We seal aircraft frames and stringers by hand at several stations in one hall, and bead quality varies with the operator. We want a collaborative robot arm on a mobile base that moves from station to station and lays the sealant itself.

1. Quantity: 20 machines a year.
2. The arm carries 10 kg at its tool flange, dosing equipment included. The flange follows ISO 9409-1-50-4-M6, because our other tools fit it.
3. At 0.9 m above the floor the wrist reaches at least 1.0 m beyond one end of the base. Straight up it reaches at least 1.9 m above the floor. It returns to a point within ±0.2 mm.
4. It uses our filled 74 ml cartridges: barrel Ø43, 83.5 mm long, rim Ø45.5, outlet 1/4 NPT, with nozzles of 2.5 mm tip. With sealant of 300 Pa s it lays a 3 mm bead at 25 mm/s or more, and empties the cartridge. Operators change cartridges by hand, without a tool.
5. The base, with everything that hangs on its sides, is at most 850 mm wide and 1,150 mm long. The whole machine weighs at most 330 kg.
6. It drives itself at 0.8 m/s or more. Floor heights differ by up to 3 mm between its wheels, and every wheel must keep its grip. While the arm works, the base must not tip or rock.
7. It runs from a 48 V battery for 5 hours on one charge, at a mean draw of 450 W.
8. People walk round it. It must notice them on every side and stop. Each side needs a stop button at one of its ends. The emergency stop follows IEC 60204-1, category 1, and the arm must not fall when power fails.
9. The arm withstands dust and splashed cleaner to IP54.

The designer's answer:

## What the hall and the cartridge ask

Three loads settle most of the machine:

- **Arm stretched level with 10 kg.** This sizes the joints and tries to tip the base.
- **Thick sealant.** A 3 mm bead at 25 mm/s is 7.07 mm² × 25 = 177 mm³/s through a 2.5 mm tip.
- **An uneven floor.** Wheels must follow it on the way, yet nothing may rock during work.

## Where the arm stands, and on what

The deck is 960 × 650 mm and 700 mm high. The arm measures 613 mm from shoulder to elbow, 572 mm to the first wrist and 120 mm to the last wrist axis: 1,305 mm.

| Choice | Taken | Alternative, and why it loses |
|---|---|---|
| Arm's place | 300 mm behind the deck's middle | In the middle it reaches 1,305 − 494 = 811 mm past the end; 1,000 is asked |
| Wheels | Two driven, two castors on a rocking beam | Four wheels on a rigid frame leave one off the floor where heights differ by 3 mm |
| Support during work | Driven wheels and two jacks | On the rocker alone at most 111 N m is left against tipping |
| Dosing force | Electric screw, 900 N | Air at 6 bar gives about 23 mm/s of bead, short of 25 |

For tipping I take 222 kg of vehicle with its mass centre at mid-deck. On the rocker the support is a triangle, whose edge lies 122 mm from that centre: 222 × 9.81 × 0.122 = 266 N m. The stretched arm takes 155 of them. A push of 126 N at the shoulder's height, 0.88 m, would use up the rest.

With the jacks down, the side edge lies 280 mm out and holds 610 N m. The arm takes 252 − 43.5 × 9.81 × 0.267 = 138, so about 470 N m is left at rest.

A start of the upright arm at full shoulder torque would leave little margin. The control box therefore holds shoulder and elbow to 30°/s and 1.2 rad/s², which stops them in 0.44 s, inside the half second that a stop may take. The loaded arm has about 31 kg m² and 25.7 kg m about the shoulder, its forearm 7.7 and 11.5 about the elbow. Upright, with both joints starting at once, that makes 1.2 × (31 + 25.7 × 0.88 + 7.7 + 11.5 × 1.49) = 94 N m. Even on top of the level arm's 138 it is 232 of the 610. Swinging the level arm at the base joint's 120°/s adds 25.7 × 2.09² × 0.88 = 99 instead, which makes 237. Braking the level arm takes about 252 + 65 = 317 N m at the shoulder, rotor included, and 144 at the elbow: only 4% under their peaks of 330 and 150, on estimated masses. The links must be weighed before release; heavier ones need lower caps.

The beam rocks 4 mm at its ends before it meets the chassis. That is ±0.84°, or 6.7 mm of height difference between the castors. The jacks ride 15 mm above the floor and can reach 7 mm into a dip. Each is set to push 500 N. With the arm parked, their line carries about 1,380 N, so at that push the two don't lift the machine off its castors. Their drivers must hold them to it, because each jack can peak at 800 N. Their screws are self-locking.

## Six joints from three sizes

Every joint has a strain wave gear of ratio 101 with a crossed roller bearing, a frameless motor, a pin brake, and code discs on rotor and output. I count 25% gear loss.

With the arm level, the elbow carries 4.48 kg at 0.292 m, 1.94 at 0.585, 1.94 at 0.675, 0.55 at 0.72 and the load at 0.739: 11.5 kg m, or 113 N m. The shoulder adds 613 mm of lever, and 13 kg of upper arm at about 0.2 m.

| Axis | Needed | Motor × 101 × 0.75 |
|---|---|---|
| Shoulder (the base has the same drive) | 252 N m | 3.6 N m gives 273, rated 270 |
| Elbow | 113 N m | 1.8 N m gives 136 |
| Wrists | about 19 N m | 0.55 N m gives 42, rated 41 |

At rest, the shoulder's spare 18 N m lets the load's centre stand 0.18 m beyond the flange. Braking both joints at 1.2 rad/s² leaves the elbow 6 N m under its peak, which allows only 0.04 m more than the 0.739 m counted here. A load farther out needs lower caps on speed and acceleration.

The brake drops a pin between four spokes on the rotor. A tolerance ring under the star slips at 6, 3 or 1 N m, which is 606, 303 or 101 at the joint, before gear loss. The joint therefore holds, and under a blow the ring is meant to slip before the gear is harmed. The rotor may turn up to 90° before the pin catches, so shoulder, elbow and first wrist can each give 0.9°, and the stretched arm's flange can sink by about 35 mm.

## Tubes for stiffness, ports for service

The upper tube is Ø110 × 4 mm. At 330 N m its stress is only 330,000 / 34,060 = 9.7 MPa; stiffness sets its size. The forearm's Ø86 × 3 tube in its place would bend 2.8 times as far.

At each seam a spigot with an O-ring enters a port. Radial screws hold it under a rubber band, where a straight driver reaches them. The forearm's root is as slim as a wrist but takes the elbow's moment, so it has twelve M4 screws. The wrist seams have six M3.

## Pushing sealant

900 N on the Ø40 bore are 7.2 bar. Through the nozzle's tapering bore that gives about 198 mm³/s at 300 Pa s, or 28 mm/s of bead. Of the 59.4 mm stroke, 0.5 mm closes the gap to the plunger; the other 58.9 push out the 74 ml. The piston is 20 mm long for this: at 18 mm it would stop 0.5 mm short of the cartridge's floor and leave 0.6 ml under the plunger. The actuator can push 1.6 mm further, which takes up tolerances.

The piston pushes the cartridge's own plunger and stays dry. The cartridge sits in a retainer that screws into a bronze nut with four turns of M50 × 3. Four long screws clamp actuator, spacer and nut to one wall, so the dosing force closes there and doesn't load the arm.

## How each family is made

| Pieces | Material | Process and what it asks |
|---|---|---|
| Joint housings, elbow bend | A356 | Sand-cast round one core, ends milled; main walls 4 to 5 mm. The elbow housing's thick junction needs two chills |
| Foot, flanges, motor housings, lids | 6061-T6 | Turned; fits that must run true are cut in one chucking or in bored soft jaws |
| Link tubes | 6061-T6 | Drawn tube; both pin holes reamed in one jig |
| Rotor shafts | 42CrMo4 | Turned; nose and seal tracks hardened, seats ground |
| Brake stars | Wear steel 450 HB | Laser-cut, seat bored |
| Caps, head shell | ASA | Printed and painted |
| Head belly | PETG | Printed, one very thin sliver trimmed off, painted |
| Retainer nut; piston | Phosphor bronze; acetal | Turned |
| Frames, rocker, pads | S235 | Laser-cut or sawn, welded |
| Skins, skirts, posts | DC01 | Laser-cut, folded where needed, powder coated |
| Deck, tier plate | 5052 | Laser-cut, drilled |

At 20 machines a year, patterns, jigs and printing serve; no moulds or press tools are needed. Every laser-cut edge is deburred before it is folded, welded or coated.

I buy the gears, motors, bearings, seals, force sensor, wheels with gear motors, castors, jacks, scanners, battery, controls, pendant, dosing actuator and camera.

## Seeing people and stopping

Two 275° laser scanners on opposite corners look through a 70 mm gap between skirt and lower tier, 182.5 mm above the floor. The other two corners carry stop buttons, so each side has one at an end; the pendant has a third.

A stop button slows arm and wheels under power. Half a second later two contactors drop and the brakes close. The arm is freed only while both jacks are down, the wheels only while both are up.

## Wires inside, hose outside

48 V, 0 V and a data pair run from board to board through hollow joints. A fixed tube on each output keeps them off the spinning shaft. The dosing motor's and camera's leads run in a Ø38 hose outside, through two holders on each tube, so the head comes off without opening a joint.

## Building and opening it up

1. Build each drive on the bench. Press both bearings onto the shaft by their inner rings, then slide the rotor through the stator.
2. Put the drive into its housing from the front; add the brake's solenoid, board and discs from the rear.
3. Weld and coat the frames; fit jacks, wheels, rocker, battery and switchgear, then the upper tier and deck.
4. Bolt down the foot and join the arm outward, closing each seam with its screws and band. Thread the strands, then close the caps.
5. Mount the head, then panels and pendant.

Boards are reached under a cap, switchgear behind the lower front panel.

## Held against the brief

1. **20 a year:** met by the processes above.
2. **10 kg, flange:** flange met, four M6 on Ø50. The load isn't sure yet: 252 of 270 N m at the shoulder is 7% spare on estimated masses and gear loss. Both are to be measured; a shortfall needs a stronger shoulder motor. With 10 kg on top of the head, I estimate 296 N m: over the rating, under the 330 peak at rest, and only for a short time. Braking at 1.2 rad/s² would add 65 or more and pass the peak, so the stretched arm may hold that load but not swing it.
3. **Reach:** met, 1,111 mm past the charging socket and 2,184 mm high (1,000 and 1,900 asked). The ±0.2 mm is to be tested.
4. **Dosing:** hand change and emptying met; 28 mm/s is calculated without plunger friction and is to be tested. Friction above 900 × (1 − 25/28) = 96 N needs a stronger actuator.
5. **Size and mass:** met, about 735 × 1,016 mm over pendant, buttons and knob, of 850 × 1,150. I estimate 260 kg; the sum of the pieces comes nearer 290, still inside 330.
6. **Driving and standing:** 1.0 m/s and 6.7 mm met, against 0.8 and 3. Standing is met by calculation, at rest and with the capped shoulder and elbow in motion: 232 of 610 N m, or 237 with the base swinging. A start of the upright arm is still to be tested. Quick moves take longer under the cap.
7. **Battery:** met only while the battery is new, 48 × 50 / 450 = 5.3 h. Ageing soon uses up the spare 6%, so it needs more than 50 Ah; how much depends on the service life, which the buyer must name.
8. **Safety:** all-round view and buttons met; the stop sequence is category 1 by design; stopping and the pin's catch are to be tested. Whether a 35 mm sink at power failure is allowed is an open question to the buyer; less needs more spokes on the brake stars, and a faster pin to catch in their narrower gaps.
9. **IP54:** to be tested, but first the turning gaps need a lip seal: they have only a slide ring with 0.2 mm of play. The buyer must also name the cleaner, as ketones attack the ASA caps and NBR bands.

My trade-offs: the joints have no hard stops, so software guards the hose and limits the elbow to ±160°. The head's dowel patterns are tight, and some sets may need refitting. That stays open until one hole of each pair is made a slot. The model still draws the sliver that is trimmed off the printed belly.

design.py (build123d, millimetres) builds the pieces and their assembly, and ends with product, the parts list, where each made piece names the folder of its shop programs. Its other words: bodies: what moves as one, the first standing still; joins: how the copies of a body hold; joints: a tree, each at 0 in the pose drawn; stops: copies that meet at the end of a range; couples: gears, screws, belts and cables; followers: pushed along until they touch; rolls: how it runs on the floor; cables: drawn only; order: each copy with the way it comes from, and how far; show: about six seconds of the product at work; along: threaded on before the wire is fixed; yearly: how many are made in a year; spec: the ratings, loads, sizes and flows of such a product; drives: what moves each axis; tools: tool points with their payload. Part 1 of 5:

FILE: design.py
"""Mobile sealing robot: a six-axis collaborative arm with a dosing head, on a two-tier battery vehicle."""
import math
from bisect import bisect
from collections import defaultdict
from functools import cache, partial
from itertools import accumulate
from types import SimpleNamespace

from build123d import *


# ================================================================ sizes of the arm

UPPER_ARM, FOREARM = 613, 572  # from axis to axis
BASE_ANGLE, SHOULDER_ANGLE, ELBOW_ANGLE = 20, -5, 60
WRIST_1_ANGLE, WRIST_2_ANGLE, WRIST_3_ANGLE = 37, -80, 163
GEAR_RATIO, ELBOW_RANGE = 101, 160  # every joint can turn 360 each way, but beyond this the first wrist housing meets the upper arm

SEAM_GAP, SLIDE_RING, BAND_WALL, BAND_STRETCH = 1.2, 1, 1.5, 1.7
BARREL_SWELL, BLEND = 1, 8  # a barrel is this much wider than its side port, and blends into it
LEAD_IN, SLIP, BOND, PRESS = 0.5, 0.04, 0.1, 0.05  # chamfer; play of a pilot; glue gap
CORD, GROOVE_WIDTH, GROOVE_DEPTH, GROOVE_LAND = 1.5, 2, 1.2, 1.2  # O-ring of each connection
HEAD_SINK = 0.3  # countersunk heads lie this far under a curved face
GEAR_FRONT, PILOT, DIAPHRAGM, DIAPHRAGM_ROOM = 2, 2, 0.6, 0.7
CLOCK_PIN, CLOCK_DROP, CLOCK_SLOT = (3, 8), 2.5, 4.5  # a pin clocks each connection: how far under the port's rim it lies, and its slot there
BEARING_WIDTH, SEAL_WIDTH, SEAL_LIP, JOURNAL = 7, 4, 1.5, 0.01  # the journals are k5
SEAL_GRIP, LIP_GRIP = 0.2, 0.3  # the seal's rubber is this much over its bore, and under its shaft
LID, LID_SCREWS = 7, (80, 205, 330)  # uneven, so that the lid fits one way only
SHIM, END_PLAY = 0.5, 0.03  # the shim is chosen to leave the rotor this play
STANDOFF, STANDOFF_STUD, STANDOFF_ANGLES = 15, 6, (60, 180, 300)
BOARD, ENCODER_GAP, CODE_DISC = 2, 1.4, 1.8  # each disc runs 0.5 over its chip
MOTOR_RING, OUTPUT_RING = 3.4, 6.8  # the code discs with their hubs
SET_SCREW, SET_SCREW_ANGLE = 6, 190  # in the output encoder ring, where a key passes the board's plugs
STAR_RISE, STAR_THICK, STAR_SPOKES, STAR_DEPTH, SPOKE, SLIP_RING = 3, 4, 4, 3.5, (4.5, 7), 0.75  # a spoke's width at root and tip
CIRCLIP_PLAY = 0.1  # in its groove
SOLENOID, SOLENOID_ANGLE, SOLENOID_EAR, SOLENOID_SCREWS = (20, 14, 11), 130, 2, (4, 10.5)
PIN, PIN_GUIDE, ARMATURE, PIN_STROKE, PIN_CLEAR, SOLENOID_CLEAR = 5, 8, (7, 6), 3, 0.8, 2
NOSE_TIP, HUB_WALL, TUBE_STOP = -1, 4, 1  # the shaft's nose reaches into the output flange; the wall of that hub, and its shoulder for the cable tube
TERMINAL_ANGLE, TERMINAL, LEAD_ARCH = 255, (11, 4), 19  # the motor's terminal: its depth, and the height at which the cores enter it; their height over the board
BEND = 3.1  # a cable's bends, in diameters
GASKET, GASKET_FITTED, PAINT = 1.2, 0.85, 0.05  # foam; the paint lies under the cap's screws
CAP_WALL, CAP_BOSS, CAP_BOSS_LENGTH, CAP_SEAT, CAP_WELL, CAP_SCREW = 2.4, 9, 18, 5, 6.4, 12
CAP_CROWN = ((0, 1), (0.35, 0.985), (0.72, 0.93), (1, 0.83))  # shares of its height and of its width
CAP_SHIFT, CAP_TILT = 0.4, 0.4  # the crown lies toward the side port by this share of its narrowing, and has this share of the rim's slant

# The motor end of a joint: one set for the three main joints, one for the wrists. A circlip is its groove, thickness and lug to DIN 471
MAIN = SimpleNamespace(name="Main", shaft=30, shoulder=34, bore=24.5, bearing=42, inner_ring=34.5, outer_ring=38.5, seal=37, hub=52,
                       tube=22, tube_bore=19, tube_seat=14, star=46, circlip=(27.6, 1.5, 4.8), encoder=56, track=24.25, board=98, board_circle=74, plug_radius=36, plug_height=17.6, phase_radius=34.5,
                       terminal_pitch=7.5, strand=3.2, core=2.2, lead_angle=314, lead_hole=8, grommet=7, grommet_radius=34)
WRIST = SimpleNamespace(name="Wrist", shaft=20, shoulder=23, bore=16, bearing=32, inner_ring=23.8, outer_ring=28, seal=26, hub=40,
                        tube=15, tube_bore=13, tube_seat=10, star=34, circlip=(18, 1.2, 3.9), encoder=34, track=13.5, board=69, board_circle=57, plug_radius=24, plug_height=15, phase_radius=24,
                        terminal_pitch=5.08, strand=2.7, core=1.3, lead_angle=310, lead_hole=6, grommet=5, grommet_radius=21)
HEAVY = SimpleNamespace(name="Heavy", shaft=40, shoulder=44, bore=30, bearing=52, inner_ring=44.5, outer_ring=48.5, seal=47, hub=62)  # the gear end of base and shoulder, whose wave generator has a 36 mm bore
PLUG_ANGLES = {"in": 22, "out": -22, "brake": 140, "thermistor": 205}  # the sockets on each drive board
DATA_PAIR, ARM_CABLE = 2, 6
GEAR_SCREWS, SPLINE_SCREWS = 12, 16  # the gear's own rings of holes


def seam_size(**sizes):
    """A size of connection: a spigot in a port, and a ring of screws under a band."""
    j = SimpleNamespace(**sizes)
    j.radius = (j.barrel + BARREL_SWELL) / 2
    j.spigot = j.barrel - 2 * (BAND_WALL + j.port_wall)
    j.screw_z = -SEAM_GAP - j.band / 2
    return j


def joint_size(**sizes):
    """A size of joint. Its z runs from the seam toward the cap, its x toward the side port."""
    j = seam_size(**sizes)
    j.hat_recess = j.spline + 2
    j.nose_track = j.nose - 1
    j.nose_seal = j.nose_track + j.front.seal - j.front.shaft
    j.tube_start = GEAR_FRONT - SEAL_WIDTH - j.end.tube_seat
    j.hub, j.hub_end = j.nose_seal + 2 * HUB_WALL, j.tube_start - TUBE_STOP
    j.spline_end = GEAR_FRONT + j.spline_width
    j.bearing_end = j.spline_end + j.bearing_width
    j.gear_end = j.bearing_end + j.hat_flange
    j.seat = j.gear_end + j.motor_flange
    j.stack_start = j.seat + 1.5 + j.end_turns
    j.stack_end = j.stack_start + j.stack
    j.sleeve_end = j.stack_end + j.end_turns + 1.5 + PILOT
    j.lid_end = j.sleeve_end + LID
    j.board_z = j.lid_end + STANDOFF
    j.tube_end = j.board_z + BOARD + ENCODER_GAP + OUTPUT_RING + 1
    j.rim = j.reach + j.barrel / 2 + 2 - j.radius * math.tan(math.radians(j.slant))
    j.crown = j.reach + j.barrel / 2 + j.cap_rise
    j.cap_circle = 2 * j.radius - CAP_BOSS - 1
    j.sizes = sizes
    return j


LARGE = joint_size(name="Large", end=MAIN, front=HEAVY, nose=36, barrel=150, reach=80, port=96, slant=19, cap_rise=11, wall=5, band=12, cap_screws=(45, 135, 225, 315),
                   port_wall=4.5, spigot_length=14, spigot_wall=11, web=4, link_screw=(4, 10), count=8,
                   gear=142, gear_circle=132, gear_screw=(5, 45), spline=110, spline_circle=100, spline_screw=(5, 16), flexspline=82,
                   spline_width=14, bearing_width=25, hat_flange=4, motor_flange=6, ledge=120, ledge_length=16,
                   stator=100, stack=25, end_turns=6.5, rotor=62, sleeve=113, lead_radius=36)
MEDIUM = joint_size(name="Medium", end=MAIN, front=MAIN, nose=29, barrel=120, reach=63, port=74, slant=18, cap_rise=14, wall=4.5, band=12, cap_screws=(45, 135, 225, 315),
                    port_wall=4.5, spigot_length=13, spigot_wall=11, web=4, link_screw=(4, 10), count=8,
                    gear=110, gear_circle=102, gear_screw=(4, 35), spline=85, spline_circle=77, spline_screw=(4, 14), flexspline=63,
                    spline_width=10, bearing_width=21, hat_flange=3, motor_flange=5, ledge=94, ledge_length=13,
                    stator=80, stack=18, end_turns=6.5, rotor=54, sleeve=92, lead_radius=34)
SMALL = joint_size(name="Small", end=WRIST, front=WRIST, nose=19, barrel=90, reach=58, port=62, slant=16, cap_rise=15, wall=4, band=9.5, cap_screws=(60, 180, 300),
                   port_wall=3.5, spigot_length=11.5, spigot_wall=8.5, web=3, link_screw=(3, 8), count=6,
                   gear=80, gear_circle=74, gear_screw=(3, 30), spline=60, spline_circle=54, spline_screw=(3, 10), flexspline=44,
                   spline_width=6.5, bearing_width=18, hat_flange=2.5, motor_flange=4, ledge=66, ledge_length=10,
                   stator=52, stack=14, end_turns=5.5, rotor=31, sleeve=64, lead_radius=21)
LONG = joint_size(**{**SMALL.sizes, "reach": 73})  # wrist 1: the small joint in a longer housing
# The forearm's root is as slim as a wrist but takes the elbow's moment, on twelve M4
ROOT = seam_size(name="Root", end=MAIN, barrel=SMALL.barrel, band=12, port_wall=4.5, spigot_length=16, spigot_wall=11, link_screw=MEDIUM.link_screw, count=12)

FOOT_HEIGHT, FOOT_BASE, FOOT_RIM, FOOT_BORE = 101, 190, 14, 132
FOOT_CIRCLE, FOOT_POCKET, FOOT_FLOOR, FOOT_PIN, FOOT_PIN_DEPTH, FOOT_SLOT = 170, 20, 10, 8, 12, 10
FOOT_SOCKET_ANGLE, FOOT_SOCKET_HEIGHT, FOOT_SOCKET_SEAT, FOOT_SOCKET_FACE, FOOT_THREAD, FOOT_PLUG = 180, 30, 87, 29, 20, 62  # the arm's M23 connector
UPPER_TUBE, UPPER_TUBE_WALL, FORE_TUBE, FORE_TUBE_WALL = 110, 4, 86, 3
FLARE, COLLAR, FORE_COLLAR, LAP, SLEEVE_WALL = 24, 6, 3, 25, 3.5  # end flanges: their height; bonded lap and its wall
CROSS_PINS = {UPPER_TUBE: 180, FORE_TUBE: 0}  # where round each tube a pin clocks its end flanges
BEND_DROP, BEND_PORT, BEND_WALL = 74, 86, 4.5  # the elbow bend: from the seam to the forearm's axis, and along that axis
UPPER_SPAN = UPPER_ARM - LARGE.port - MEDIUM.port
FORE_SPAN = FOREARM - BEND_PORT - SMALL.port
# Tool flange: ISO 9409-1-50-4-M6
FLANGE_LENGTH, FLANGE_NOSE, FLANGE_STEP, FLANGE_RECESS, FLANGE_CIRCLE, FLANGE_PIN = 58.5, 63, 6.5, 31.5, 50, 6
FLANGE_FLOOR, SOCKET_DROP = 18, 17.5
SENSOR, SENSOR_RIM, SENSOR_HUB, SENSOR_HEIGHT, SENSOR_SPOKE = 72, 54, 46, 14, 6  # the force sensor
HUB_CIRCLE, RIM_CIRCLE, SENSOR_PILOT, SENSOR_GAP, SENSOR_WEB, SENSOR_WAY = 36, 62, 1.5, 0.5, 4.5, 50
SENSOR_TOP = FLANGE_FLOOR + SENSOR_HEIGHT

HOSE, HOLDER_RING, HOLDER_WIDTH, HOLDER_STAND, STRAP, STRAP_THICK, SADDLE = 38, 56, 18, 46, 12, 0.6, 2
UPPER_HOLDERS, UPPER_HOLDER_ANGLE = (104, 390), -88  # along the tube, and round it
FORE_HOLDERS, FORE_HOLDER_ANGLE = (46, 368), 20
HOSE_CUFF = (43, 70)  # beyond the last holder

# ================================================================ sizes of the head (from the middle of the tool flange; x toward the nozzle)

HEAD_ROWS = [(-80, -80, 26, -99, 4, 4), (-66, -86, 50, -108, 16, 3.6), (-34, -90, 68, -115, 24, 3.2), (40, -90, 72, -119, 24, 3.2),
             (130, -90, 56, -124, 22, 3.2), (190, -86, 38, -117, 20, 3.2), (240, -76, 20, -97, 12, 3.2)]  # x, y from and to, z from and to, fullness
HEAD_WIDEST, HEAD_BLEND, HEAD_COLLAR, HEAD_SPLIT, BELLY_START, BELLY_GAP = -48, 3, 94, -104, -44, 0.3
HEAD_WALL, HEAD_SEAT, HEAD_LIP = 3, 4, 3  # the wall, and its thickness under a screw
DOSE_Y, DOSE_Z = -32, -64  # the nozzle's axis
POCKET_FLOOR, POCKET, POCKET_ROUND = -39, (-28, HEAD_WIDEST, 88, 86), 20  # the recess in the rear: middle, width and height
POCKET_SCREWS = [(side * y, z) for side in (-1, 1) for y, z in ((26, 32), (31, 10), (31, -10), (26, -32))]
WINDOW, WINDOW_ROUND, WINDOW_BORDER = (89, -52, 14, 76), 5, (4, 1)  # the dark window in the side: middle, width and height; the sunk border round it
SCOOP, SIDE_SCREWS, SIDE_SCREW_Z = (-82, -26, 12, 206), (184.5, 195.5), -74  # beside the nose
NOSE, NOZZLE_HUB, NOZZLE_CONE, NOZZLE_WAIST, NOZZLE_TIP = HEAD_ROWS[-1][0], 258, 272, 306, 338
NOZZLE_BORES, NOZZLE_THREAD = (10, 4.6, 2.5), (13.7, 1.411, 10)  # 1/4 NPT
PLATE_X, PLATE_Y, PLATE_NARROW, HEAD_PLATE = (-35, 200), (-60, 29), (130, 12), 10
REAR_WALL, MOTOR_WALL, FRONT_WALL = (-35, -25, -64, 8, 17), (154, 170, -64, 0, 12), (180, 200, -66, 12, 27)  # x from and to, y from and to, and its screws from the middle
MOTOR_WALL_FOOT, WALL_PIN, WALL_PINS = -96, (4, 12), {MOTOR_WALL: 22, FRONT_WALL: 17}  # two dowels set each wall in line: their place from the middle
ACTUATOR, ACTUATOR_LENGTH, ACTUATOR_SCREWS, ACTUATOR_PILOT, ROD = 56.4, 45, 47.14, 38.1, 10  # NEMA 23
ACTUATOR_FACE, ACTUATOR_STROKE, ACTUATOR_SNOUT, ACTUATOR_TAIL = 76, 63.5, (22, 76), (15, 52)  # its keyed sleeve in front, and the tube for its screw behind: width and length
SPACER, SPACER_COLLAR, NUT, NUT_FLANGE, NUT_RECESS = 45, 4, 56, (60, 3), 51  # the tube round that sleeve, and the retainer's nut
CARTRIDGE, CARTRIDGE_BORE, CARTRIDGE_WALL, CARTRIDGE_LIP, CARTRIDGE_NECK = 43, 40, 2.5, (45.5, 1.5), (18, 13)  # the 74 ml (2.5 oz) sealant cartridge, whose shoulder lies in the nose
RETAINER, RETAINER_START, RETAINER_THREAD, RETAINER_COLLAR, RETAINER_HOLE = 50, 158, (3, 18), (54, 1, 10), 26  # the thread's pitch and length; the collar, from and to before the nose
PISTON, PISTON_X, PISTON_LENGTH, PISTON_CLEAR, PLUNGER_FACE, DOSE_STROKE = 34, 155, 20, 0.5, 3, 59.4
DOSE_SPARE = 1.6  # the actuator can push this much further, for tolerances
DOSE_BACK = ACTUATOR_STROKE - DOSE_STROKE - DOSE_SPARE
CAMERA, CAMERA_AT, CAMERA_SCREWS = (29, 29, 20), (DOSE_Y, -23), 20
LENS, LENS_THREAD, LENS_GLASS, LENS_FRONT = 14, (12, 0.5, 6), (10, 4), NOSE + 3 - FRONT_WALL[1] - CAMERA[2]
HOSE_END, HOSE_SOCKET, HOSE_SCREWS, HOSE_WAY = (94, 9), (46, 36), 58, 28
HOSE_RIBS, HOSE_RIB = 4, (48, 4.5, 7)  # the ribbed sleeve on the hose's end: a rib's size, width and pitch; where it bends with the wrist the hose is drawn smooth
HOSE_BOW, BOW_RUNS = (130, 125), (90, 60, 30, 0)  # the radius and the heading of the hose's bow there, and places along it
RIB_WALL = 0.7

# ================================================================ sizes of the vehicle

CART_WIDTH, CART_LENGTH, CORNER = 650, 960, 56
DECK_TOP, DECK_SHEET, DECK_THICK, ARM_Y = 700, 2, 15, 300
DECK_UNDER = DECK_TOP - DECK_SHEET - DECK_THICK
BAND_UNDER, BAND_THICK = 410, 20
BAND_TOP = BAND_UNDER + BAND_THICK
FLOOR_UNDER, FLOOR_THICK = 202, 6
FLOOR_TOP = FLOOR_UNDER + FLOOR_THICK
CHASSIS_TOP, CHASSIS_THICK, SKIRT_UNDER = 132, 10, 32
CHASSIS_UNDER = CHASSIS_TOP - CHASSIS_THICK
SKIN, SKIN_GAP, SKIN_CLEAR, SKIN_FOLD, SKIN_SCREW_EDGE = 1.5, 1.2, 0.3, 43, 18
UPPER_CREASE, LOWER_CREASE = DECK_UNDER - SKIN_FOLD - 2, BAND_UNDER - SKIN_FOLD - 2
UPPER_SCREWS, LOWER_SCREWS, SKIRT_SCREWS = (462, 612), (314,), (82,)
POST, POST_WING, POST_FOOT, POST_SCREWS, POST_WINDOWS = 3, 30, 52, 30, (40, 18)  # corner posts
CLINCH_NUT = (11, 4, 8.7, 0.9)  # self-clinching nut M6: its body and its shank
TIER_REACH, SKIRT_REACH = 70, 22  # from a post to the screws in its foot, which a driver reaches past the fold
OCTAGON, OCTAGON_CORNER, OCTAGON_THICK, GRILLE_Z, SWITCH_PANEL_Z = (200, 150), 30, 2, 532, 281
GRILLE_SLOT, GRILLE_PITCH, GRILLE_COLUMNS = (27, 4), (34, 11), (9, 11, 11, 11, 9)  # the slots in each column
FAN, FAN_DEPTH, FAN_SCREWS, FAN_OPENING, FAN_OPENING_HIGH = 120, 38, 105, (164, 94), (96, 116)
ISOLATOR_Z, ISOLATOR_SCREWS, ISOLATOR_HOLE, ISOLATOR_PLATE = 297, 92, 56, (104, 2)
GAUGE_Z, GAUGE, GAUGE_HOLE = 224, (84, 24), (76, 18)
RESET_X, RESET_Z, BUTTON_HOLE, STOP_Z, ANTENNA_Z, ANTENNA_HOLE = 156, 304, 22.3, 274, 328, 6.5
LEGEND, LEGEND_FIELD = (31, 48, 2), (26, 14)  # the label holder behind the reset button
STOP_SCREWS = 96  # one above and one below each stop button
HANDLE_Z, HANDLE, HANDLE_HOLE = 346, (80, 16), (72, 10)
ENTRY, ENTRY_SIZE, ENTRY_HOLE, ENTRY_SCREWS = (-120, 100), (60, 150, 28), (36, 112), (42, 135)  # the split cable frame on the deck
ENTRY_SIDE_SCREWS = (-48, 0, 48)  # they close its side
HOSE_FOOT = (-204, 60)
PENDANT, PENDANT_Y, PENDANT_Z, PENDANT_PEGS = (300, 231, 50), -26, 513, (80, 209)
PENDANT_BACK, PENDANT_SHOULDER, SCREEN, PENDANT_BUTTONS = 26, (170, 204), (252, 170, 22), (-24, 26, 210)
BRACKET, BRACKET_THICK, BRACKET_SCREWS = (130, 580, 732), 3, 100  # width, lower and upper edge
HOOK_Y, HOOK, HOOK_THICK, COIL = -288, (34, 36, 44, 22), 4, 220  # width, drop, reach and lip; the coil of cable on it
HOOK_DISC = (36, 2)  # the round plate on its lip
FITTING_NUT, ANTENNA_NUT = (22, 28, 5), (6, 8, 2)

FRAME_X, FRAME_Y, FRAME_POST, FRAME_WALL = 190, ARM_Y, 50, 3  # the frames
WAIST, CHASSIS_WINDOW = 40, (300, 520)
CHASSIS_SEAM, SEAM_LINE = 250, (0.5, 0.3)  # the seam along either side of the chassis' top is an engraved line
PAD, PAD_THICK, PAD_SCREWS = (92, 80), 10, (44, 22)
ARM_PLATE, FRONT_PLATE, PLATE_THICK, SPINE = (450, 220), (450, 70), 20, 60
DECK_SCREWS = [(x, y) for x in (-135, 135) for y in (FRAME_Y + 85, FRAME_Y - 85, -FRAME_Y)]
BAND_RIM, BAND_RIB = 60, 100
TRAY, TRAY_THICK, TRAY_SCREWS = (580, 440), 6, (556, 400)
WHEEL, WHEEL_WIDTH, WHEEL_X, WHEEL_Y, WHEEL_CIRCLE = 120, 40, 265, 360, 36
GEARMOTOR, GEARMOTOR_LENGTH, GEARMOTOR_PILOT, GEARMOTOR_SCREWS = 80, 190, 60, 58
WHEEL_BRACKET, WHEEL_BRACKET_X = (110, 108, 10), 217
CASTOR_X, CASTOR_Y, CASTOR_WHEEL, CASTOR_TRAIL, CASTOR_PLATE, CASTOR_SCREWS = 230, -350, 75, 30, (85, 100, 4), (60, 80)
ROCKER_WAIST, ROCKER_THICK, ROCKER_GAP, ROCKER_SHAFT = 60, 20, 4, (25, 150)  # the castors' beam
PILLOW, PILLOW_CENTRE, PILLOW_SCREWS, PILLOW_Y, PILLOW_RING = (140, 38, 16), 36.5, 105, 55, (34, -14.3, 19.7)  # UCP205: its base, and its inner ring
CASTOR_TOP = CHASSIS_UNDER - ROCKER_GAP - ROCKER_THICK
JACK_AT, JACK, JACK_FLANGE, JACK_SCREWS, JACK_MOTOR = (290, -225), 50, (56, 90, 8), (36, 72), (36, 100)  # the parking jacks, just behind the castors' swing
JACK_RAM, JACK_SOLE, JACK_HEAD, JACK_LIFT, JACK_STROKE = 28, (50, 8), 22, 15, 22  # its worm gear lies in the head; the sole rides this high, and reaches 7 into a dip
JACK_TOP = CHASSIS_UNDER - PAD_THICK
SCANNER, SCANNER_FRONT, SCANNER_HOOD, SCANNER_AT, SCANNER_SCREWS = (107, 118, 38), 51, (86, 80), (256, 411), (56, 10)  # the size of a nanoScan3 with its plug; it scans 50.5 over its base, inside the gap
SCANNER_NOTCH, BRIDGE, BRIDGE_THICK, BRIDGE_INSET = 92, (110, 60, 40), 6, 28  # its hood stands through the floor plate, and the corner post on a bridge over it
CHARGE_RELAY, CHARGE_RELAY_AT = (40, 60, 45), (-172, 385)
BATTERY = (300, 400, 175)
WHEEL_DRIVER, WHEEL_DRIVER_AT = (200, 100, 45), (0, 385)
RAIL, RAIL_Y, RAIL_SCREWS = 310, -340, 290
CONTROL_BOX, CONTROL_BOX_AT = (451, 168, 150), (0, -105)
COMPUTER, COMPUTER_AT = (200, 130, 60), (120, 130)
BOX_EAR, BOX_EAR_THICK = 20, 2
MOTOR_WAY, SCANNER_WAY, CABLE_WAY = (0, 242), (183, 352), 32  # holes for cables
MODULES = {"Fuse": (-126, 54, 70), "Contactor": (-76, 45, 85), "Converter": (24, 44, 110), "Safety controller": (88, 68, 110), "Dosing driver": (138, 25, 110)}  # place on the rail, width, height
CONTACTOR_PITCH, FUSE_PITCH, MODULE_DEPTH = 50, 18, 90

# ================================================================ where the joints lie


def port_of(j):
    """The seam at a housing's side port: z outward, x toward the cap."""
    return Location(Plane((j.port, 0, j.reach), x_dir=(0, 0, 1), z_dir=(1, 0, 0)))


def rim_of(j, lift=0.0):
    """The slanted face on which the cap sits."""
    return Plane(Pos(0, 0, j.rim) * Rot(0, -j.slant, 0)).offset(lift)


FOOT_AT = Pos(0, ARM_Y, DECK_TOP - DECK_SHEET)
J1_OUT = FOOT_AT * Pos(0, 0, FOOT_HEIGHT)
J1 = J1_OUT * Rot(0, 0, BASE_ANGLE - 90)
J2_OUT = J1 * port_of(LARGE)
J2 = J2_OUT * Rot(0, 0, -SHOULDER_ANGLE)
UPPER_START = J2 * port_of(LARGE)
UPPER_END = UPPER_START * Pos(0, 0, UPPER_SPAN) * Rot(180, 0, 0)
J3 = UPPER_END * port_of(MEDIUM).inverse()
J3_OUT = J3 * Rot(0, 0, 180 - ELBOW_ANGLE)
BEND_END = Location(Plane((BEND_PORT, 0, -BEND_DROP), x_dir=(0, 0, -1), z_dir=(1, 0, 0)))
FORE_START = J3_OUT * BEND_END
FORE_END = FORE_START * Pos(0, 0, FORE_SPAN) * Rot(180, 0, 0)
J4 = FORE_END * port_of(LONG).inverse()
J4_OUT = J4 * Rot(0, 0, WRIST_1_ANGLE)
J5 = J4_OUT * port_of(SMALL).inverse()
J5_OUT = J5 * Rot(0, 0, WRIST_2_ANGLE)
J6 = J5_OUT * port_of(SMALL).inverse()
J6_OUT = J6 * Rot(0, 0, WRIST_3_ANGLE)
HEAD_AT = J6_OUT * Pos(0, 0, -FLANGE_LENGTH)

# ================================================================ features

PITCH = {3: 0.5, 4: 0.7, 5: 0.8, 6: 1, 8: 1.25, 10: 1.5, 20: 1.5}
TAP_DRILL = {3: 2.5, 4: 3.3, 5: 4.2, 6: 5, 8: 6.8, 10: 8.5, 20: 18.5}
CLEARANCE = {3: 3.4, 4: 4.5, 5: 5.5, 6: 6.6, 8: 9, 10: 11}
FLIP = Rot(180, 0, 0)
ON_FLOOR = (Align.CENTER, Align.CENTER, Align.MIN)


def half_section(*corners):
    """Half the section of a round piece, from corners (diameter, z); a third number chamfers that corner."""
    with BuildSketch(Plane.XZ) as sketch:
        Polygon(*[(c[0] / 2, c[1]) for c in corners], align=None)
        for d, z, size in (c for c in corners if len(c) == 3):
            chamfer(sketch.vertices().sort_by_distance((d / 2, z))[0], size)
    return sketch.sketch


def ring_section(bore, outside, start, end):
    return half_section((bore, start), (outside, start), (outside, end), (bore, end))


def circle_of(diameter, z, angles):
    """Places on a bolt circle, looking up; a number of places lies evenly, astride the x axis."""
    angles = [(k + 0.5) * 360 / angles for k in range(angles)] if isinstance(angles, int) else angles
    return [Rot(0, 0, angle) * Pos(diameter / 2, 0, z) for angle in angles]


def grid_of(width, length, z=0.0, middle=(0, 0)):
    """Places at the corners of a rectangle."""
    return [Pos(middle[0] + x, middle[1] + y, z) for x in sorted({-width / 2, width / 2}) for y in sorted({-length / 2, length / 2})]


def flipped(places):
    return [place * FLIP for place in places]


def within(place, places):
    return [place * inner for inner in places]


def bore_out(places, *corners):
    """Cuts a hole of that half section at each place, whose z points out of the material."""
    with BuildPart() as hole:
        revolve(half_section((0, corners[0][1]), *corners), Axis.Z)
    with Locations(*places):
        add(hole.part, mode=Mode.SUBTRACT)


def drill(places, d, depth, above=0.0):
    bore_out(places, (d, above), (d, -depth), (0, -depth))


def blind_hole(places, d, depth, above=0.0):
    bore_out(places, (d, above), (d, -depth), (0, -depth - 0.3 * d))


def tap(places, size, depth, above=0.0):
    """A blind thread, drilled three pitches deeper."""
    core, drilled = TAP_DRILL[size], depth + 3 * PITCH[size]
    bore_out(places, (size, above), (size, -depth), (core, -depth), (core, -drilled), (0, -drilled - 0.3 * core))


def countersink(places, size, depth, above=1.0):
    """For an ISO 10642 head whose face lies at the place."""
    head, hole = 2.24 * size, CLEARANCE[size]
    bore_out(places, (head + 2 * above, above), (hole, (hole - head) / 2), (hole, -depth), (0, -depth))


def counterbore(places, size, d, sunk, depth):
    bore_out(places, (d, 0), (d, -sunk), (CLEARANCE[size], -sunk), (CLEARANCE[size], -depth), (0, -depth))


def point(place, x=0.0, y=0.0, z=0.0):
    return [round(v, 3) for v in (place * Pos(x, y, z)).position]


def way(place, x=0.0, y=0.0, z=1.0):
    return [round(v, 6) for v in ((place * Pos(x, y, z)).position - place.position).normalized()]


# ================================================================ the arm's skin


def link_screws(j, sunk=HEAD_SINK):
    """The ring of radial screws under a seam band, about the seam."""
    return [place * Rot(0, 90, 0) for place in circle_of(j.barrel - 2 * (BAND_WALL + sunk), j.screw_z, j.count)]


def cut_port(j, seam):
    """A port that takes a spigot: bore with shoulder, rebate for the seam band, the ring of countersunk holes, and the slot for the spigot's pin."""
    rebate, band_end = j.barrel - 2 * BAND_WALL, -SEAM_GAP - j.band
    bore_out([seam], (j.barrel + 8, 10), (j.barrel + 8, band_end), (rebate, band_end), (rebate, -SEAM_GAP), (j.spigot + 2 * LEAD_IN, -SEAM_GAP),
             (j.spigot, -SEAM_GAP - LEAD_IN), (j.spigot, -j.spigot_length), (0, -j.spigot_length))
    countersink([seam * place for place in link_screws(j)], j.link_screw[0], j.port_wall + 1)
    with Locations(seam * Pos(j.spigot / 2, 0, -SEAM_GAP)):
        Box(2 * j.port_wall + 2, CLOCK_PIN[0] + SLIP, 2 * CLOCK_SLOT, mode=Mode.SUBTRACT)


def spigot_corners(j):
    """The outside of a spigot, from its end to the seam, with the O-ring's groove."""
    d, end = j.spigot - SLIP, -j.spigot_length
    root, groove = j.spigot - 2 * GROOVE_DEPTH, end + GROOVE_LAND
    return [(j.spigot - 2 * j.spigot_wall, end), (d, end, LEAD_IN), (d, groove), (root, groove), (root, groove + GROOVE_WIDTH), (d, groove + GROOVE_WIDTH)]


def spigot_pin(j):
    """The outer end of the pin that clocks a spigot in its port, about the seam."""
    return Pos(j.spigot / 2 + j.port_wall - 1, 0, -SEAM_GAP - CLOCK_DROP) * Rot(0, 90, 0)


def drill_spigot(j):
    """The holes are blind, so that none passes the O-ring by."""
    size, length = j.link_screw
    tap(link_screws(j, j.port_wall), size, length + HEAD_SINK - j.port_wall + 2 * PITCH[size], above=1)
    blind_hole([spigot_pin(j)], CLOCK_PIN[0], CLOCK_PIN[1] + 1)


def rim_height(j, place, lift=0.0):
    return j.rim + place.position.X * math.tan(math.radians(j.slant)) + lift / math.cos(math.radians(j.slant))


def cap_screws(j, rise=0.0, lift=0.0):
    """The cap's screws, each at the height of the rim there."""
    return [Pos(0, 0, rim_height(j, place, lift) + rise) * place for place in circle_of(j.cap_circle, 0, j.cap_screws)]


def housing_skin(j, beyond=0.0):
    """Barrel and side port, blended into each other."""
    with BuildPart() as skin:
        with Locations((0, 0, j.reach)):
            Cylinder(j.radius, 2 * j.barrel + 2 * beyond, rotation=(0, 0, 180))
        with BuildSketch(Plane.YZ):
            with Locations((0, j.reach)):
                Circle(j.barrel / 2)
        extrude(amount=j.port + beyond + 2)
        fillet(skin.edges().filter_by(lambda e: e.geom_type not in (GeomType.LINE, GeomType.CIRCLE)), BLEND)
    return skin.part


def housing_room(j, stock=0.0, beyond=0.0):
    """The cored room, with the ledge that carries the drive and the bosses of the cap's screws."""
    wide, ledge_end, top = 2 * (j.radius - j.wall), j.seat + j.ledge_length, j.crown + beyond
    neck, shoulder = j.spigot - 6, j.port - j.spigot_length
    with BuildPart() as branch:
        revolve(half_section((0, 0), (wide - 3, 0), (wide - 3, shoulder - 10), (neck, shoulder - 4), (neck, j.port + beyond + 1), (0, j.port + beyond + 1)), Axis.Z)
    with BuildPart() as room:
        with Locations(Pos(0, 0, j.reach) * Rot(0, 90, 0)):
            add(branch.part)
        revolve(half_section((0, 0), (2 * j.radius, 0), (2 * j.radius, ledge_end), (wide - 1, ledge_end + j.wall), (0, ledge_end + j.wall)), Axis.Z, mode=Mode.SUBTRACT)
        revolve(half_section((0, -beyond - 1), (j.gear - 2 * stock, -beyond - 1), (j.gear - 2 * stock, j.seat - stock), (j.ledge - 2 * stock, j.seat - stock),
                             (j.ledge - 2 * stock, ledge_end), (wide, ledge_end + 2), (wide, top), (0, top)), Axis.Z)
        bore_out(cap_screws(j), (CAP_BOSS, 3 + stock), (CAP_BOSS, -CAP_BOSS_LENGTH + 3), (3, -CAP_BOSS_LENGTH), (0, -CAP_BOSS_LENGTH))
    return room.part


def gear_screws(j):
    return flipped(circle_of(j.gear_circle, j.spline_end, GEAR_SCREWS))


def motor_pin(j, z):
    """Clocks the motor housing on the ledge."""
    return Pos(j.gear_circle / 2, 0, z)


def housing(j):
    with BuildPart() as part:
        add(housing_skin(j))
        split(bisect_by=Plane.XY, keep=Keep.TOP)
        split(bisect_by=rim_of(j), keep=Keep.BOTTOM)
        add(housing_room(j), mode=Mode.SUBTRACT)
        revolve(half_section((0, 0), (j.gear + 2 * LEAD_IN, 0), (j.gear, LEAD_IN), (0, LEAD_IN)), Axis.Z, mode=Mode.SUBTRACT)
        cut_port(j, port_of(j))
        size, length = j.gear_screw
        tap(flipped(circle_of(j.gear_circle, j.seat, GEAR_SCREWS)), size, j.spline_end + length - j.seat + 2 * PITCH[size])
        blind_hole([motor_pin(j, j.seat) * FLIP], CLOCK_PIN[0] + 0.2, CLOCK_PIN[1] / 2 + 1)
        tap(cap_screws(j), 3, CAP_SCREW - CAP_SEAT + 1, above=1)
    return part.part


def make_large_housing():
    return housing(LARGE)


def make_medium_housing():
    return housing(MEDIUM)


def make_small_housing():
    return housing(SMALL)


def make_long_housing():
    return housing(LONG)


def crown_slant(j):
    return j.slant * CAP_TILT


def cap_body(j, wall=0.0):
    """The dome from the slanted rim to the flat crown; with a wall, the room inside it."""
    rim = j.rim + GASKET_FITTED / math.cos(math.radians(j.slant))
    crown = j.crown - wall - 0.7 * j.radius * math.tan(math.radians(crown_slant(j)))
    with BuildPart() as dome:
        for rise, width in CAP_CROWN:
            radius, shift = j.radius * width + 0.5 - wall * (1 + rise / 4), j.radius * (1 - width) * CAP_SHIFT
            slant = math.radians(j.slant + (crown_slant(j) - j.slant) * rise)
            height = rim + (crown - rim) * rise + shift * math.tan(slant) - (0.5 if wall and not rise else 0)
            with BuildSketch(Plane(Pos(shift, 0, height) * Rot(0, -math.degrees(slant), 0))):
                Ellipse(radius / math.cos(slant), radius)
        loft()
    return dome.part


def cap(j):
    with BuildPart() as room:
        add(cap_body(j, CAP_WALL))
        drill(cap_screws(j, -5), CAP_WELL + 4, 0.1, above=j.barrel)
    with BuildPart() as part:
        add(cap_body(j))
        add(room.part, mode=Mode.SUBTRACT)
        with BuildSketch(*cap_screws(j, CAP_SEAT)):
            with Locations((CAP_WELL, 0)):
                SlotCenterToCenter(2 * CAP_WELL, CAP_WELL)
        extrude(amount=j.barrel, mode=Mode.SUBTRACT)
        drill(cap_screws(j, CAP_SEAT), CLEARANCE[3], 10)
    return part.part


def make_large_cap():
    return cap(LARGE)


def make_medium_cap():
    return cap(MEDIUM)


def make_small_cap():
    return cap(SMALL)


def gasket(j):
    """Flat ring of closed-cell foam between rim and cap."""
    stretch = 1 / math.cos(math.radians(j.slant))
    screws = [(place.position.X * stretch, place.position.Y) for place in cap_screws(j)]
    with BuildPart() as part:
        with BuildSketch():
            Ellipse((j.radius - 0.2) * stretch, j.radius - 0.2)
            Ellipse((j.radius - j.wall) * stretch, j.radius - j.wall, mode=Mode.SUBTRACT)
            with Locations(*screws):
                Circle(CAP_BOSS / 2 - 0.3)
                Circle(2, mode=Mode.SUBTRACT)
        extrude(amount=GASKET)
    return part.part


def make_large_gasket():
    return gasket(LARGE)


def make_medium_gasket():
    return gasket(MEDIUM)


def make_small_gasket():
    return gasket(SMALL)


def seam_band(j):
    """It lies between two shoulders; drawn with the bore that it has before it is stretched on"""
    with BuildPart() as part:
        revolve(ring_section(j.barrel - 2 * BAND_WALL - BAND_STRETCH, j.barrel, -SEAM_GAP - j.band + 0.1, -SEAM_GAP - 0.1), Axis.Z)
    return part.part


def make_large_seam_band():
    return seam_band(LARGE)


def make_medium_seam_band():
    return seam_band(MEDIUM)


def make_small_seam_band():
    return seam_band(SMALL)


def make_root_seam_band():
    return seam_band(ROOT)


def slide_ring(j):
    with BuildPart() as part:
        with BuildSketch():
            Circle(j.barrel / 2 - 0.5)
            Circle(j.spigot / 2 + 0.2, mode=Mode.SUBTRACT)
        extrude(amount=SLIDE_RING)
    return part.part


def make_large_slide_ring():
    return slide_ring(LARGE)


def make_medium_slide_ring():
    return slide_ring(MEDIUM)


def make_small_slide_ring():
    return slide_ring(SMALL)


FOOT_BOLTS, FOOT_PINS = circle_of(FOOT_CIRCLE, FOOT_FLOOR, 4), circle_of(FOOT_CIRCLE, 0, (0, 180))
FOOT_SOCKET = Rot(0, 0, FOOT_SOCKET_ANGLE) * Pos(FOOT_SOCKET_SEAT, 0, FOOT_SOCKET_HEIGHT) * Rot(0, 90, 0)


def make_foot():
    """One pin enters a hole, the other a slot."""
    j = LARGE
    neck, inside = FOOT_HEIGHT - SEAM_GAP - j.band, FOOT_BORE / 2 - FOOT_SOCKET_SEAT - 2
    with BuildPart() as part:
        revolve(half_section((FOOT_BORE, 0, 1), (FOOT_BASE, 0, 1), (FOOT_BASE, FOOT_RIM), (j.barrel + 2, neck), (j.barrel + 2, FOOT_HEIGHT), (FOOT_BORE, FOOT_HEIGHT)), Axis.Z)
        cut_port(j, Pos(0, 0, FOOT_HEIGHT))
        with BuildSketch(Plane.XY.offset(FOOT_FLOOR)):
            with PolarLocations(FOOT_CIRCLE / 2 + FOOT_POCKET / 2, 4, start_angle=45):
                SlotCenterToCenter(FOOT_POCKET, FOOT_POCKET)
        extrude(amount=neck - FOOT_FLOOR + 1, mode=Mode.SUBTRACT)
        drill(FOOT_BOLTS, 8.5, FOOT_FLOOR)
        blind_hole([FOOT_PINS[0] * FLIP], FOOT_PIN, FOOT_PIN_DEPTH)
        with BuildSketch(FOOT_PINS[1]):
            SlotOverall(FOOT_SLOT, FOOT_PIN)
        extrude(amount=FOOT_PIN_DEPTH, mode=Mode.SUBTRACT)
        bore_out([FOOT_SOCKET], (FOOT_SOCKET_FACE, 10), (FOOT_SOCKET_FACE, 0), (FOOT_THREAD, 0), (FOOT_THREAD, inside), (0, inside))
    return part.part


def cross_pin(tube, z):
    """The outer end of a pin through tube and sleeve. Both holes of a tube are drilled in one jig, which sets the axes at its ends parallel."""
    return Rot(0, 0, CROSS_PINS[tube]) * Pos(tube / 2 - HEAD_SINK, 0, z) * Rot(0, 90, 0)


def tube_flange(j, tube, wall, height):
    """Spigot at one end, a sleeve that is pinned and bonded into the tube at the other."""
    sleeve, land = tube - 2 * wall - 3 * BOND, min(2, height - 2)
    bore, inner = sleeve - 2 * SLEEVE_WALL, j.spigot - 2 * j.spigot_wall
    step = [(bore, height - 4), (inner, -3)] if bore < inner else [(bore, height), (inner, height - (bore - inner) / 2)]
    with BuildPart() as part:
        revolve(half_section(*spigot_corners(j), (j.spigot - SLIP, -SEAM_GAP + 0.2), (j.barrel, -SEAM_GAP + 0.2), (j.barrel, land), (tube + 1, height), (sleeve, height),
                             (sleeve, height + LAP, 1), (bore, height + LAP), *step), Axis.Z)
        drill_spigot(j)
        drill([cross_pin(tube, height + LAP / 2)], *CLOCK_PIN)
    return part.part


def make_shoulder_flare():
    return tube_flange(LARGE, UPPER_TUBE, UPPER_TUBE_WALL, FLARE)


def make_elbow_collar():
    return tube_flange(MEDIUM, UPPER_TUBE, UPPER_TUBE_WALL, COLLAR)


def make_forearm_collar():
    return tube_flange(SMALL, FORE_TUBE, FORE_TUBE_WALL, FORE_COLLAR)


def make_root_collar():
    return tube_flange(ROOT, FORE_TUBE, FORE_TUBE_WALL, FORE_COLLAR)


def link_tube(d, wall, length):
    with BuildPart() as part:
        revolve(ring_section(d - 2 * wall, d, 0, length), Axis.Z)
        drill([cross_pin(d, z) for z in (LAP / 2, length - LAP / 2)], *CLOCK_PIN, above=1)
    return part.part


def make_upper_tube():
    return link_tube(UPPER_TUBE, UPPER_TUBE_WALL, UPPER_SPAN - FLARE - COLLAR)


def make_forearm_tube():
    return link_tube(FORE_TUBE, FORE_TUBE_WALL, FORE_SPAN - 2 * FORE_COLLAR)

def bend_body(walls, beyond=0.0):
    """The elbow bend through round sections that fan about its throat; with walls, the room inside."""
    start, end = MEDIUM.spigot_length + 1.5, BEND_PORT - ROOT.spigot_length - 1.5
    big, small = MEDIUM.radius, ROOT.radius
    with BuildPart() as bend:
        for k, wall in enumerate(walls):
            turn = math.radians(90 * k / (len(walls) - 1))
            throat = Vector(end - (end - big) * math.cos(turn), 0, -start - (BEND_DROP - small - start) * math.sin(turn))
            back = Vector(end - (end + big) * math.cos(turn), 0, -start - (BEND_DROP + small - start) * math.sin(turn))
            across = (throat - back).normalized()
            with BuildSketch(Plane((throat + back) / 2, x_dir=across, z_dir=across.cross(Vector(0, -1, 0)))):
                Circle((throat - back).length / 2 - wall)
        loft()
        ends = [face for face in bend.faces() if face.geom_type == GeomType.PLANE]
        for face, length in zip(sorted(ends, key=lambda f: -f.area), (start, BEND_PORT - end)):
            extrude(face, amount=length + beyond)
    return bend.part


BEND_WALLS = (9.5, 5.5, BEND_WALL, BEND_WALL, BEND_WALL, 6, 9.5)


def make_elbow_bend():
    with BuildPart() as part:
        add(bend_body([0] * len(BEND_WALLS)))
        add(bend_body(BEND_WALLS, 1), mode=Mode.SUBTRACT)
        cut_port(MEDIUM, Location())
        cut_port(ROOT, BEND_END)
    return part.part


TOOL_SCREWS, TOOL_PIN = circle_of(FLANGE_CIRCLE, 0, 4), Pos(FLANGE_CIRCLE / 2, 0, 0)
TOOL_SOCKET = Pos(SMALL.barrel / 2 - 1, 0, FLANGE_LENGTH - SOCKET_DROP) * Rot(0, 90, 0)

SENSOR_SCREWS, FLANGE_GROOVE = 6, FLANGE_STEP + 3


def sensor_pins(z):
    """They clock the sensor's hub on the tool flange, and its rim in the housing."""
    return Pos(HUB_CIRCLE / 2, 0, z), Pos(-RIM_CIRCLE / 2, 0, z)


def make_tool_flange():
    """It hangs on the force sensor's hub alone; an O-ring closes the gap to the housing."""
    collar, root, top = SENSOR - 2 * SENSOR_GAP, SENSOR - 2 * GROOVE_DEPTH, FLANGE_FLOOR + SENSOR_PILOT
    groove = [(collar, FLANGE_GROOVE), (root, FLANGE_GROOVE), (root, FLANGE_GROOVE + GROOVE_WIDTH), (collar, FLANGE_GROOVE + GROOVE_WIDTH)]
    with BuildPart() as part:
        revolve(half_section((0, FLANGE_STEP), (FLANGE_RECESS, FLANGE_STEP), (FLANGE_RECESS, 0, LEAD_IN), (FLANGE_NOSE, 0, LEAD_IN), (FLANGE_NOSE, FLANGE_STEP), (collar, FLANGE_STEP),
                             *groove, (collar, top, LEAD_IN), (SENSOR_HUB, top, 0.3), (SENSOR_HUB, FLANGE_FLOOR), (0, FLANGE_FLOOR)), Axis.Z)
        tap(flipped(TOOL_SCREWS), 6, 12)
        blind_hole([TOOL_PIN * FLIP], FLANGE_PIN, 9)
        tap(circle_of(HUB_CIRCLE, FLANGE_FLOOR, SENSOR_SCREWS), 4, 7.6)
        blind_hole(sensor_pins(FLANGE_FLOOR)[:1], CLOCK_PIN[0], CLOCK_PIN[1] / 2 + 1)
    return part.part


def make_sensor_housing():
    """The sensor's rim is screwed under its web."""
    web = SENSOR_TOP + SENSOR_WEB
    with BuildPart() as part:
        revolve(half_section((SENSOR, FLANGE_STEP, 1), (SMALL.barrel, FLANGE_STEP, 2), (SMALL.barrel, FLANGE_LENGTH), (SENSOR, FLANGE_LENGTH),
                             (SENSOR, web), (SENSOR_WAY, web), (SENSOR_WAY, SENSOR_TOP), (SENSOR, SENSOR_TOP)), Axis.Z)
        cut_port(SMALL, Pos(0, 0, FLANGE_LENGTH))
        drill(circle_of(RIM_CIRCLE, web, SENSOR_SCREWS), CLEARANCE[4], SENSOR_WEB)
        drill(sensor_pins(web)[1:], CLOCK_PIN[0], SENSOR_WEB)
        bore_out([TOOL_SOCKET], (12, 2), (12, 0), (8, 0), (8, -9), (0, -9))
    return part.part


def hose_holder(tube):
    """A ring for the hose on a saddle; the strap runs through the saddle and draws it onto the tube."""
    radius = tube / 2
    with BuildPart() as part:
        with BuildSketch():
            with Locations((radius + HOLDER_STAND, 0)):
                Circle(HOLDER_RING / 2)
            with Locations((radius + 10, 0)):
                Rectangle(32, 26)
            Circle(radius, mode=Mode.SUBTRACT)
            with Locations((radius + HOLDER_STAND, 0)):
                Circle(HOSE / 2 + 0.5, mode=Mode.SUBTRACT)
        extrude(amount=HOLDER_WIDTH / 2, both=True)
        revolve(ring_section(tube + 2 * SADDLE, tube + 2 * SADDLE + 3, -STRAP / 2 - 0.4, STRAP / 2 + 0.4), Axis.Z, mode=Mode.SUBTRACT)
    return part.part


def make_upper_hose_holder():
    return hose_holder(UPPER_TUBE)


def make_forearm_hose_holder():
    return hose_holder(FORE_TUBE)


def strap(tube):
    """Worm-drive band round tube and saddle, with its screw housing beside the saddle."""
    radius, over = tube / 2, math.degrees(math.asin(14 / (tube / 2 + SADDLE)))
    leave = over + math.degrees(math.acos(radius / (radius + SADDLE)))
    polar = lambda r, angle: (r * math.cos(math.radians(angle)), r * math.sin(math.radians(angle)))
    with BuildPart() as part:
        with BuildSketch():
            for more, mode in ((STRAP_THICK, Mode.ADD), (0, Mode.SUBTRACT)):
                with BuildLine():
                    ThreePointArc(polar(radius + SADDLE + more, -over), (radius + SADDLE + more, 0), polar(radius + SADDLE + more, over))
                    ThreePointArc(polar(radius + more, leave), (-radius - more, 0), polar(radius + more, -leave))
                    for side in (-1, 1):
                        Line(polar(radius + SADDLE + more, side * over), polar(radius + more, side * leave))
                make_face(mode=mode)
        extrude(amount=STRAP / 2, both=True)
        with Locations(Rot(0, 0, leave + 14) * Pos(radius + 4.3, 0, 0)):
            Box(8, 14, STRAP - 2)
            Cylinder(3, 22, rotation=(90, 0, 0))
    return part.part


def make_upper_strap():
    return strap(UPPER_TUBE)


def make_forearm_strap():
    return strap(FORE_TUBE)


# ================================================================ inside the joints


def spline_screws(j):
    return flipped(circle_of(j.spline_circle, -j.web, SPLINE_SCREWS))


def spline_pin(j, z):
    """Clocks the output flange on the circular spline."""
    return Pos(j.spline_circle / 2, 0, z)


def output_blank(j):
    """The output flange as it is turned. The seats of seal and cable tube are bored with the gear's pilot."""
    e, boss, rim, floor, seat = j.end, min(j.spigot - 2, j.gear - 4), GEAR_FRONT + PILOT, GEAR_FRONT - SEAL_WIDTH, j.end.tube - PRESS
    with BuildPart() as part:
        revolve(half_section(*spigot_corners(j)[1:], (j.spigot - SLIP, -0.2), (boss, -0.2), (boss, rim, LEAD_IN), (j.spline + SLIP, rim, LEAD_IN), (j.spline + SLIP, GEAR_FRONT),
                             (j.nose_seal, GEAR_FRONT, LEAD_IN), (j.nose_seal, floor), (seat, floor, LEAD_IN), (seat, j.tube_start), (e.tube_bore, j.tube_start),
                             (e.tube_bore, j.hub_end), (j.hub, j.hub_end, LEAD_IN), (j.hub, -j.spigot_length)), Axis.Z)
    return part.part


def output_flange(j):
    """Carries the next link on the circular spline. Its hub holds the cable tube, and the seal that shuts the grease out of the hollow shaft."""
    with BuildPart() as part:
        add(output_blank(j))
        revolve(ring_section(j.hub, j.spigot - 2 * j.spigot_wall, -j.spigot_length, -j.web), Axis.Z, mode=Mode.SUBTRACT)
        drill(spline_screws(j), CLEARANCE[j.spline_screw[0]], j.web + GEAR_FRONT)
        drill([spline_pin(j, GEAR_FRONT)], CLOCK_PIN[0], j.web + GEAR_FRONT)
        drill_spigot(j)
    return part.part


def make_large_output_flange():
    return output_flange(LARGE)


def make_medium_output_flange():
    return output_flange(MEDIUM)


def make_small_output_flange():
    return output_flange(SMALL)


def cable_tube(j):
    """It is shrunk into the output flange's hub, and stands free in the rotor shaft with 0.5 mm or more all round; 5 N from the harness bend it by 0.02."""
    with BuildPart() as part:
        revolve(half_section((j.end.tube_bore, j.tube_start), (j.end.tube, j.tube_start), (j.end.tube, j.tube_end, 0.3), (j.end.tube_bore, j.tube_end)), Axis.Z)
    return part.part


def make_large_cable_tube():
    return cable_tube(LARGE)


def make_medium_cable_tube():
    return cable_tube(MEDIUM)


def make_small_cable_tube():
    return cable_tube(SMALL)


def lid_screws(j, z):
    return circle_of((j.stator + j.sleeve) / 2, z, LID_SCREWS)


def seal_z(j):
    return j.seat - BEARING_WIDTH - SEAL_LIP - SEAL_WIDTH


def motor_housing(j):
    """Cup for the stator. Its flange is clamped under the gear and piloted in the flexspline's recess; its hub holds the front bearing and the seal."""
    e, lip, pilot, face = j.front, j.seat - BEARING_WIDTH, j.hat_recess - JOURNAL, j.bearing_end + DIAPHRAGM + DIAPHRAGM_ROOM
    with BuildPart() as part:
        revolve(half_section((e.seal, seal_z(j), LEAD_IN), (e.hub, seal_z(j), LEAD_IN), (e.hub, face), (pilot, face, 0.3), (pilot, j.gear_end),
                             (j.gear - 4 * SLIP, j.gear_end), (j.gear - 4 * SLIP, j.seat, 1), (j.sleeve, j.seat),
                             (j.sleeve, j.sleeve_end, 0.3), (j.stator + BOND, j.sleeve_end, 0.3), (j.stator + BOND, j.stack_start), (j.stator - 2, j.stack_start), (j.stator - 2, j.seat),
                             (e.bearing, j.seat, LEAD_IN), (e.bearing, lip), (e.outer_ring, lip), (e.outer_ring, lip - 0.5), (e.shaft + 2, lip - 0.5), (e.shaft + 2, lip - SEAL_LIP), (e.seal, lip - SEAL_LIP)), Axis.Z)
        drill(flipped(circle_of(j.gear_circle, j.gear_end, GEAR_SCREWS)), CLEARANCE[j.gear_screw[0]], j.motor_flange)
        drill([motor_pin(j, j.seat)], CLOCK_PIN[0], j.motor_flange)
        tap(lid_screws(j, j.sleeve_end), 3, 6)
    return part.part


def make_large_motor_housing():
    return motor_housing(LARGE)


def make_medium_motor_housing():
    return motor_housing(MEDIUM)


def make_small_motor_housing():
    return motor_housing(SMALL)


def solenoid_place(j):
    """On the motor lid; x runs outward from the solenoid's nose."""
    return Rot(0, 0, SOLENOID_ANGLE) * Pos(j.end.star / 2 + SOLENOID_CLEAR, 0, j.lid_end)


def solenoid_screws(z=0.0):
    return [Pos(SOLENOID_SCREWS[0], side * SOLENOID_SCREWS[1], z) for side in (-1, 1)]


def lead_place(j, z):
    return circle_of(2 * j.lead_radius, z, [j.end.lead_angle])[0]


def grommet_place(e, z):
    """Where the motor's cores pass through the board."""
    return circle_of(2 * e.grommet_radius, z, [e.lead_angle])[0]


def shim_z(j):
    return j.sleeve_end - PILOT + BEARING_WIDTH


def motor_lid(j):
    """Shuts the rotor's two bearings in against the gear's thrust, and carries the brake and the board."""
    e, front, floor = j.end, j.sleeve_end - PILOT, shim_z(j) + SHIM + END_PLAY
    with BuildPart() as part:
        revolve(half_section((e.bearing, front, LEAD_IN), (j.stator + BOND - SLIP, front, LEAD_IN), (j.stator + BOND - SLIP, j.sleeve_end), (j.sleeve, j.sleeve_end), (j.sleeve, j.lid_end, LEAD_IN),
                             (e.outer_ring, j.lid_end), (e.outer_ring, floor), (e.bearing, floor)), Axis.Z)
        drill(lid_screws(j, j.lid_end), CLEARANCE[3], LID + PILOT)
        drill(circle_of(e.board_circle, j.lid_end, STANDOFF_ANGLES) + [solenoid_place(j) * screw for screw in solenoid_screws()], 3, LID + PILOT)
        drill([lead_place(j, j.lid_end)], e.lead_hole, LID + PILOT)
    return part.part


def make_large_motor_lid():
    return motor_lid(LARGE)


def make_medium_motor_lid():
    return motor_lid(MEDIUM)


def make_small_motor_lid():
    return motor_lid(SMALL)


def shaft_end(j):
    return j.board_z - ENCODER_GAP


def circlip_grooves(j):
    """Where the two grooves beside the brake star begin."""
    star = j.lid_end + STAR_RISE
    return star - j.end.circlip[1] - CIRCLIP_PLAY, star + STAR_THICK


def ground_seats(j):
    """The diameters of a rotor shaft under nose seal, wave generator, front bearing, rear bearing and brake."""
    return j.nose_track, j.nose + PRESS, j.front.shaft + JOURNAL, j.end.shaft + JOURNAL, j.end.shaft - 1 + PRESS


def rotor_shaft(j):
    """Hollow. From the front: seats of nose seal, wave generator, shaft seal, bearing, rotor, bearing, brake star between two circlips, and encoder ring."""
    e, f, (track, nose, front, journal, brake), rear = j.end, j.front, ground_seats(j), j.sleeve_end - PILOT
    hub_end, end, root, width, collar = j.spline_end + 4, shaft_end(j), e.circlip[0], e.circlip[1] + CIRCLIP_PLAY, f.shoulder + 3
    grooves = [corner for z in circlip_grooves(j) for corner in ((brake, z), (root, z), (root, z + width), (brake, z + width))]
    wider_bore = [(e.bore, j.seat), (f.bore, j.seat)] * (f.bore > e.bore)
    with BuildPart() as part:
        revolve(half_section((f.bore, NOSE_TIP), (track, NOSE_TIP, LEAD_IN), (track, GEAR_FRONT + 1), (nose, GEAR_FRONT + 2), (nose, hub_end), (front, hub_end + round(front - nose)),
                             (front, j.seat), (f.shoulder, j.seat), (f.shoulder, j.stack_start - 3), (collar, j.stack_start - 3), (collar, j.stack_start),
                             (e.shoulder, j.stack_start), (e.shoulder, rear, 0.3), (journal, rear), (journal, j.lid_end - 1),
                             (brake, j.lid_end), *grooves, (brake, end - MOTOR_RING), (e.shaft - 2, end - MOTOR_RING), (e.shaft - 2, end, 0.3), (e.bore, end), *wider_bore), Axis.Z)
    return part.part


def make_large_rotor_shaft():
    return rotor_shaft(LARGE)


def make_medium_rotor_shaft():
    return rotor_shaft(MEDIUM)


def make_small_rotor_shaft():
    return rotor_shaft(SMALL)


def star_bore(e):
    return e.shaft - 1 + 2 * SLIP_RING


def brake_star(e):
    """The pin falls between two of its narrow spokes, whose undercut flanks can't push it back. At full speed a gap stays open for 2.7 ms or more, in which the pin falls its whole 2.2 mm."""
    root, (foot, tip) = e.star / 2 - STAR_DEPTH, SPOKE
    with BuildPart() as part:
        with BuildSketch():
            Circle(root)
            with PolarLocations(0, STAR_SPOKES, start_angle=SOLENOID_ANGLE + 180 / STAR_SPOKES):
                Polygon((root - 1, -foot / 2), (root, -foot / 2), (e.star / 2, -tip / 2), (e.star / 2, tip / 2), (root, foot / 2), (root - 1, foot / 2), align=None)
            Circle(e.star / 2, mode=Mode.INTERSECT)
            Circle(star_bore(e) / 2, mode=Mode.SUBTRACT)
        extrude(amount=STAR_THICK)
    return part.part


def make_main_brake_star():
    return brake_star(MAIN)


def make_wrist_brake_star():
    return brake_star(WRIST)


def drive_board(e):
    with BuildPart() as part:
        with BuildSketch():
            Circle(e.board / 2)
            Circle(e.tube / 2 + 1, mode=Mode.SUBTRACT)
            with Locations(*circle_of(e.board_circle, 0, STANDOFF_ANGLES)):
                Circle(1.6, mode=Mode.SUBTRACT)
            with Locations(grommet_place(e, 0)):
                Circle(e.grommet / 2, mode=Mode.SUBTRACT)
        extrude(amount=BOARD)
    return part.part


def make_main_drive_board():
    return drive_board(MAIN)


def make_wrist_drive_board():
    return drive_board(WRIST)
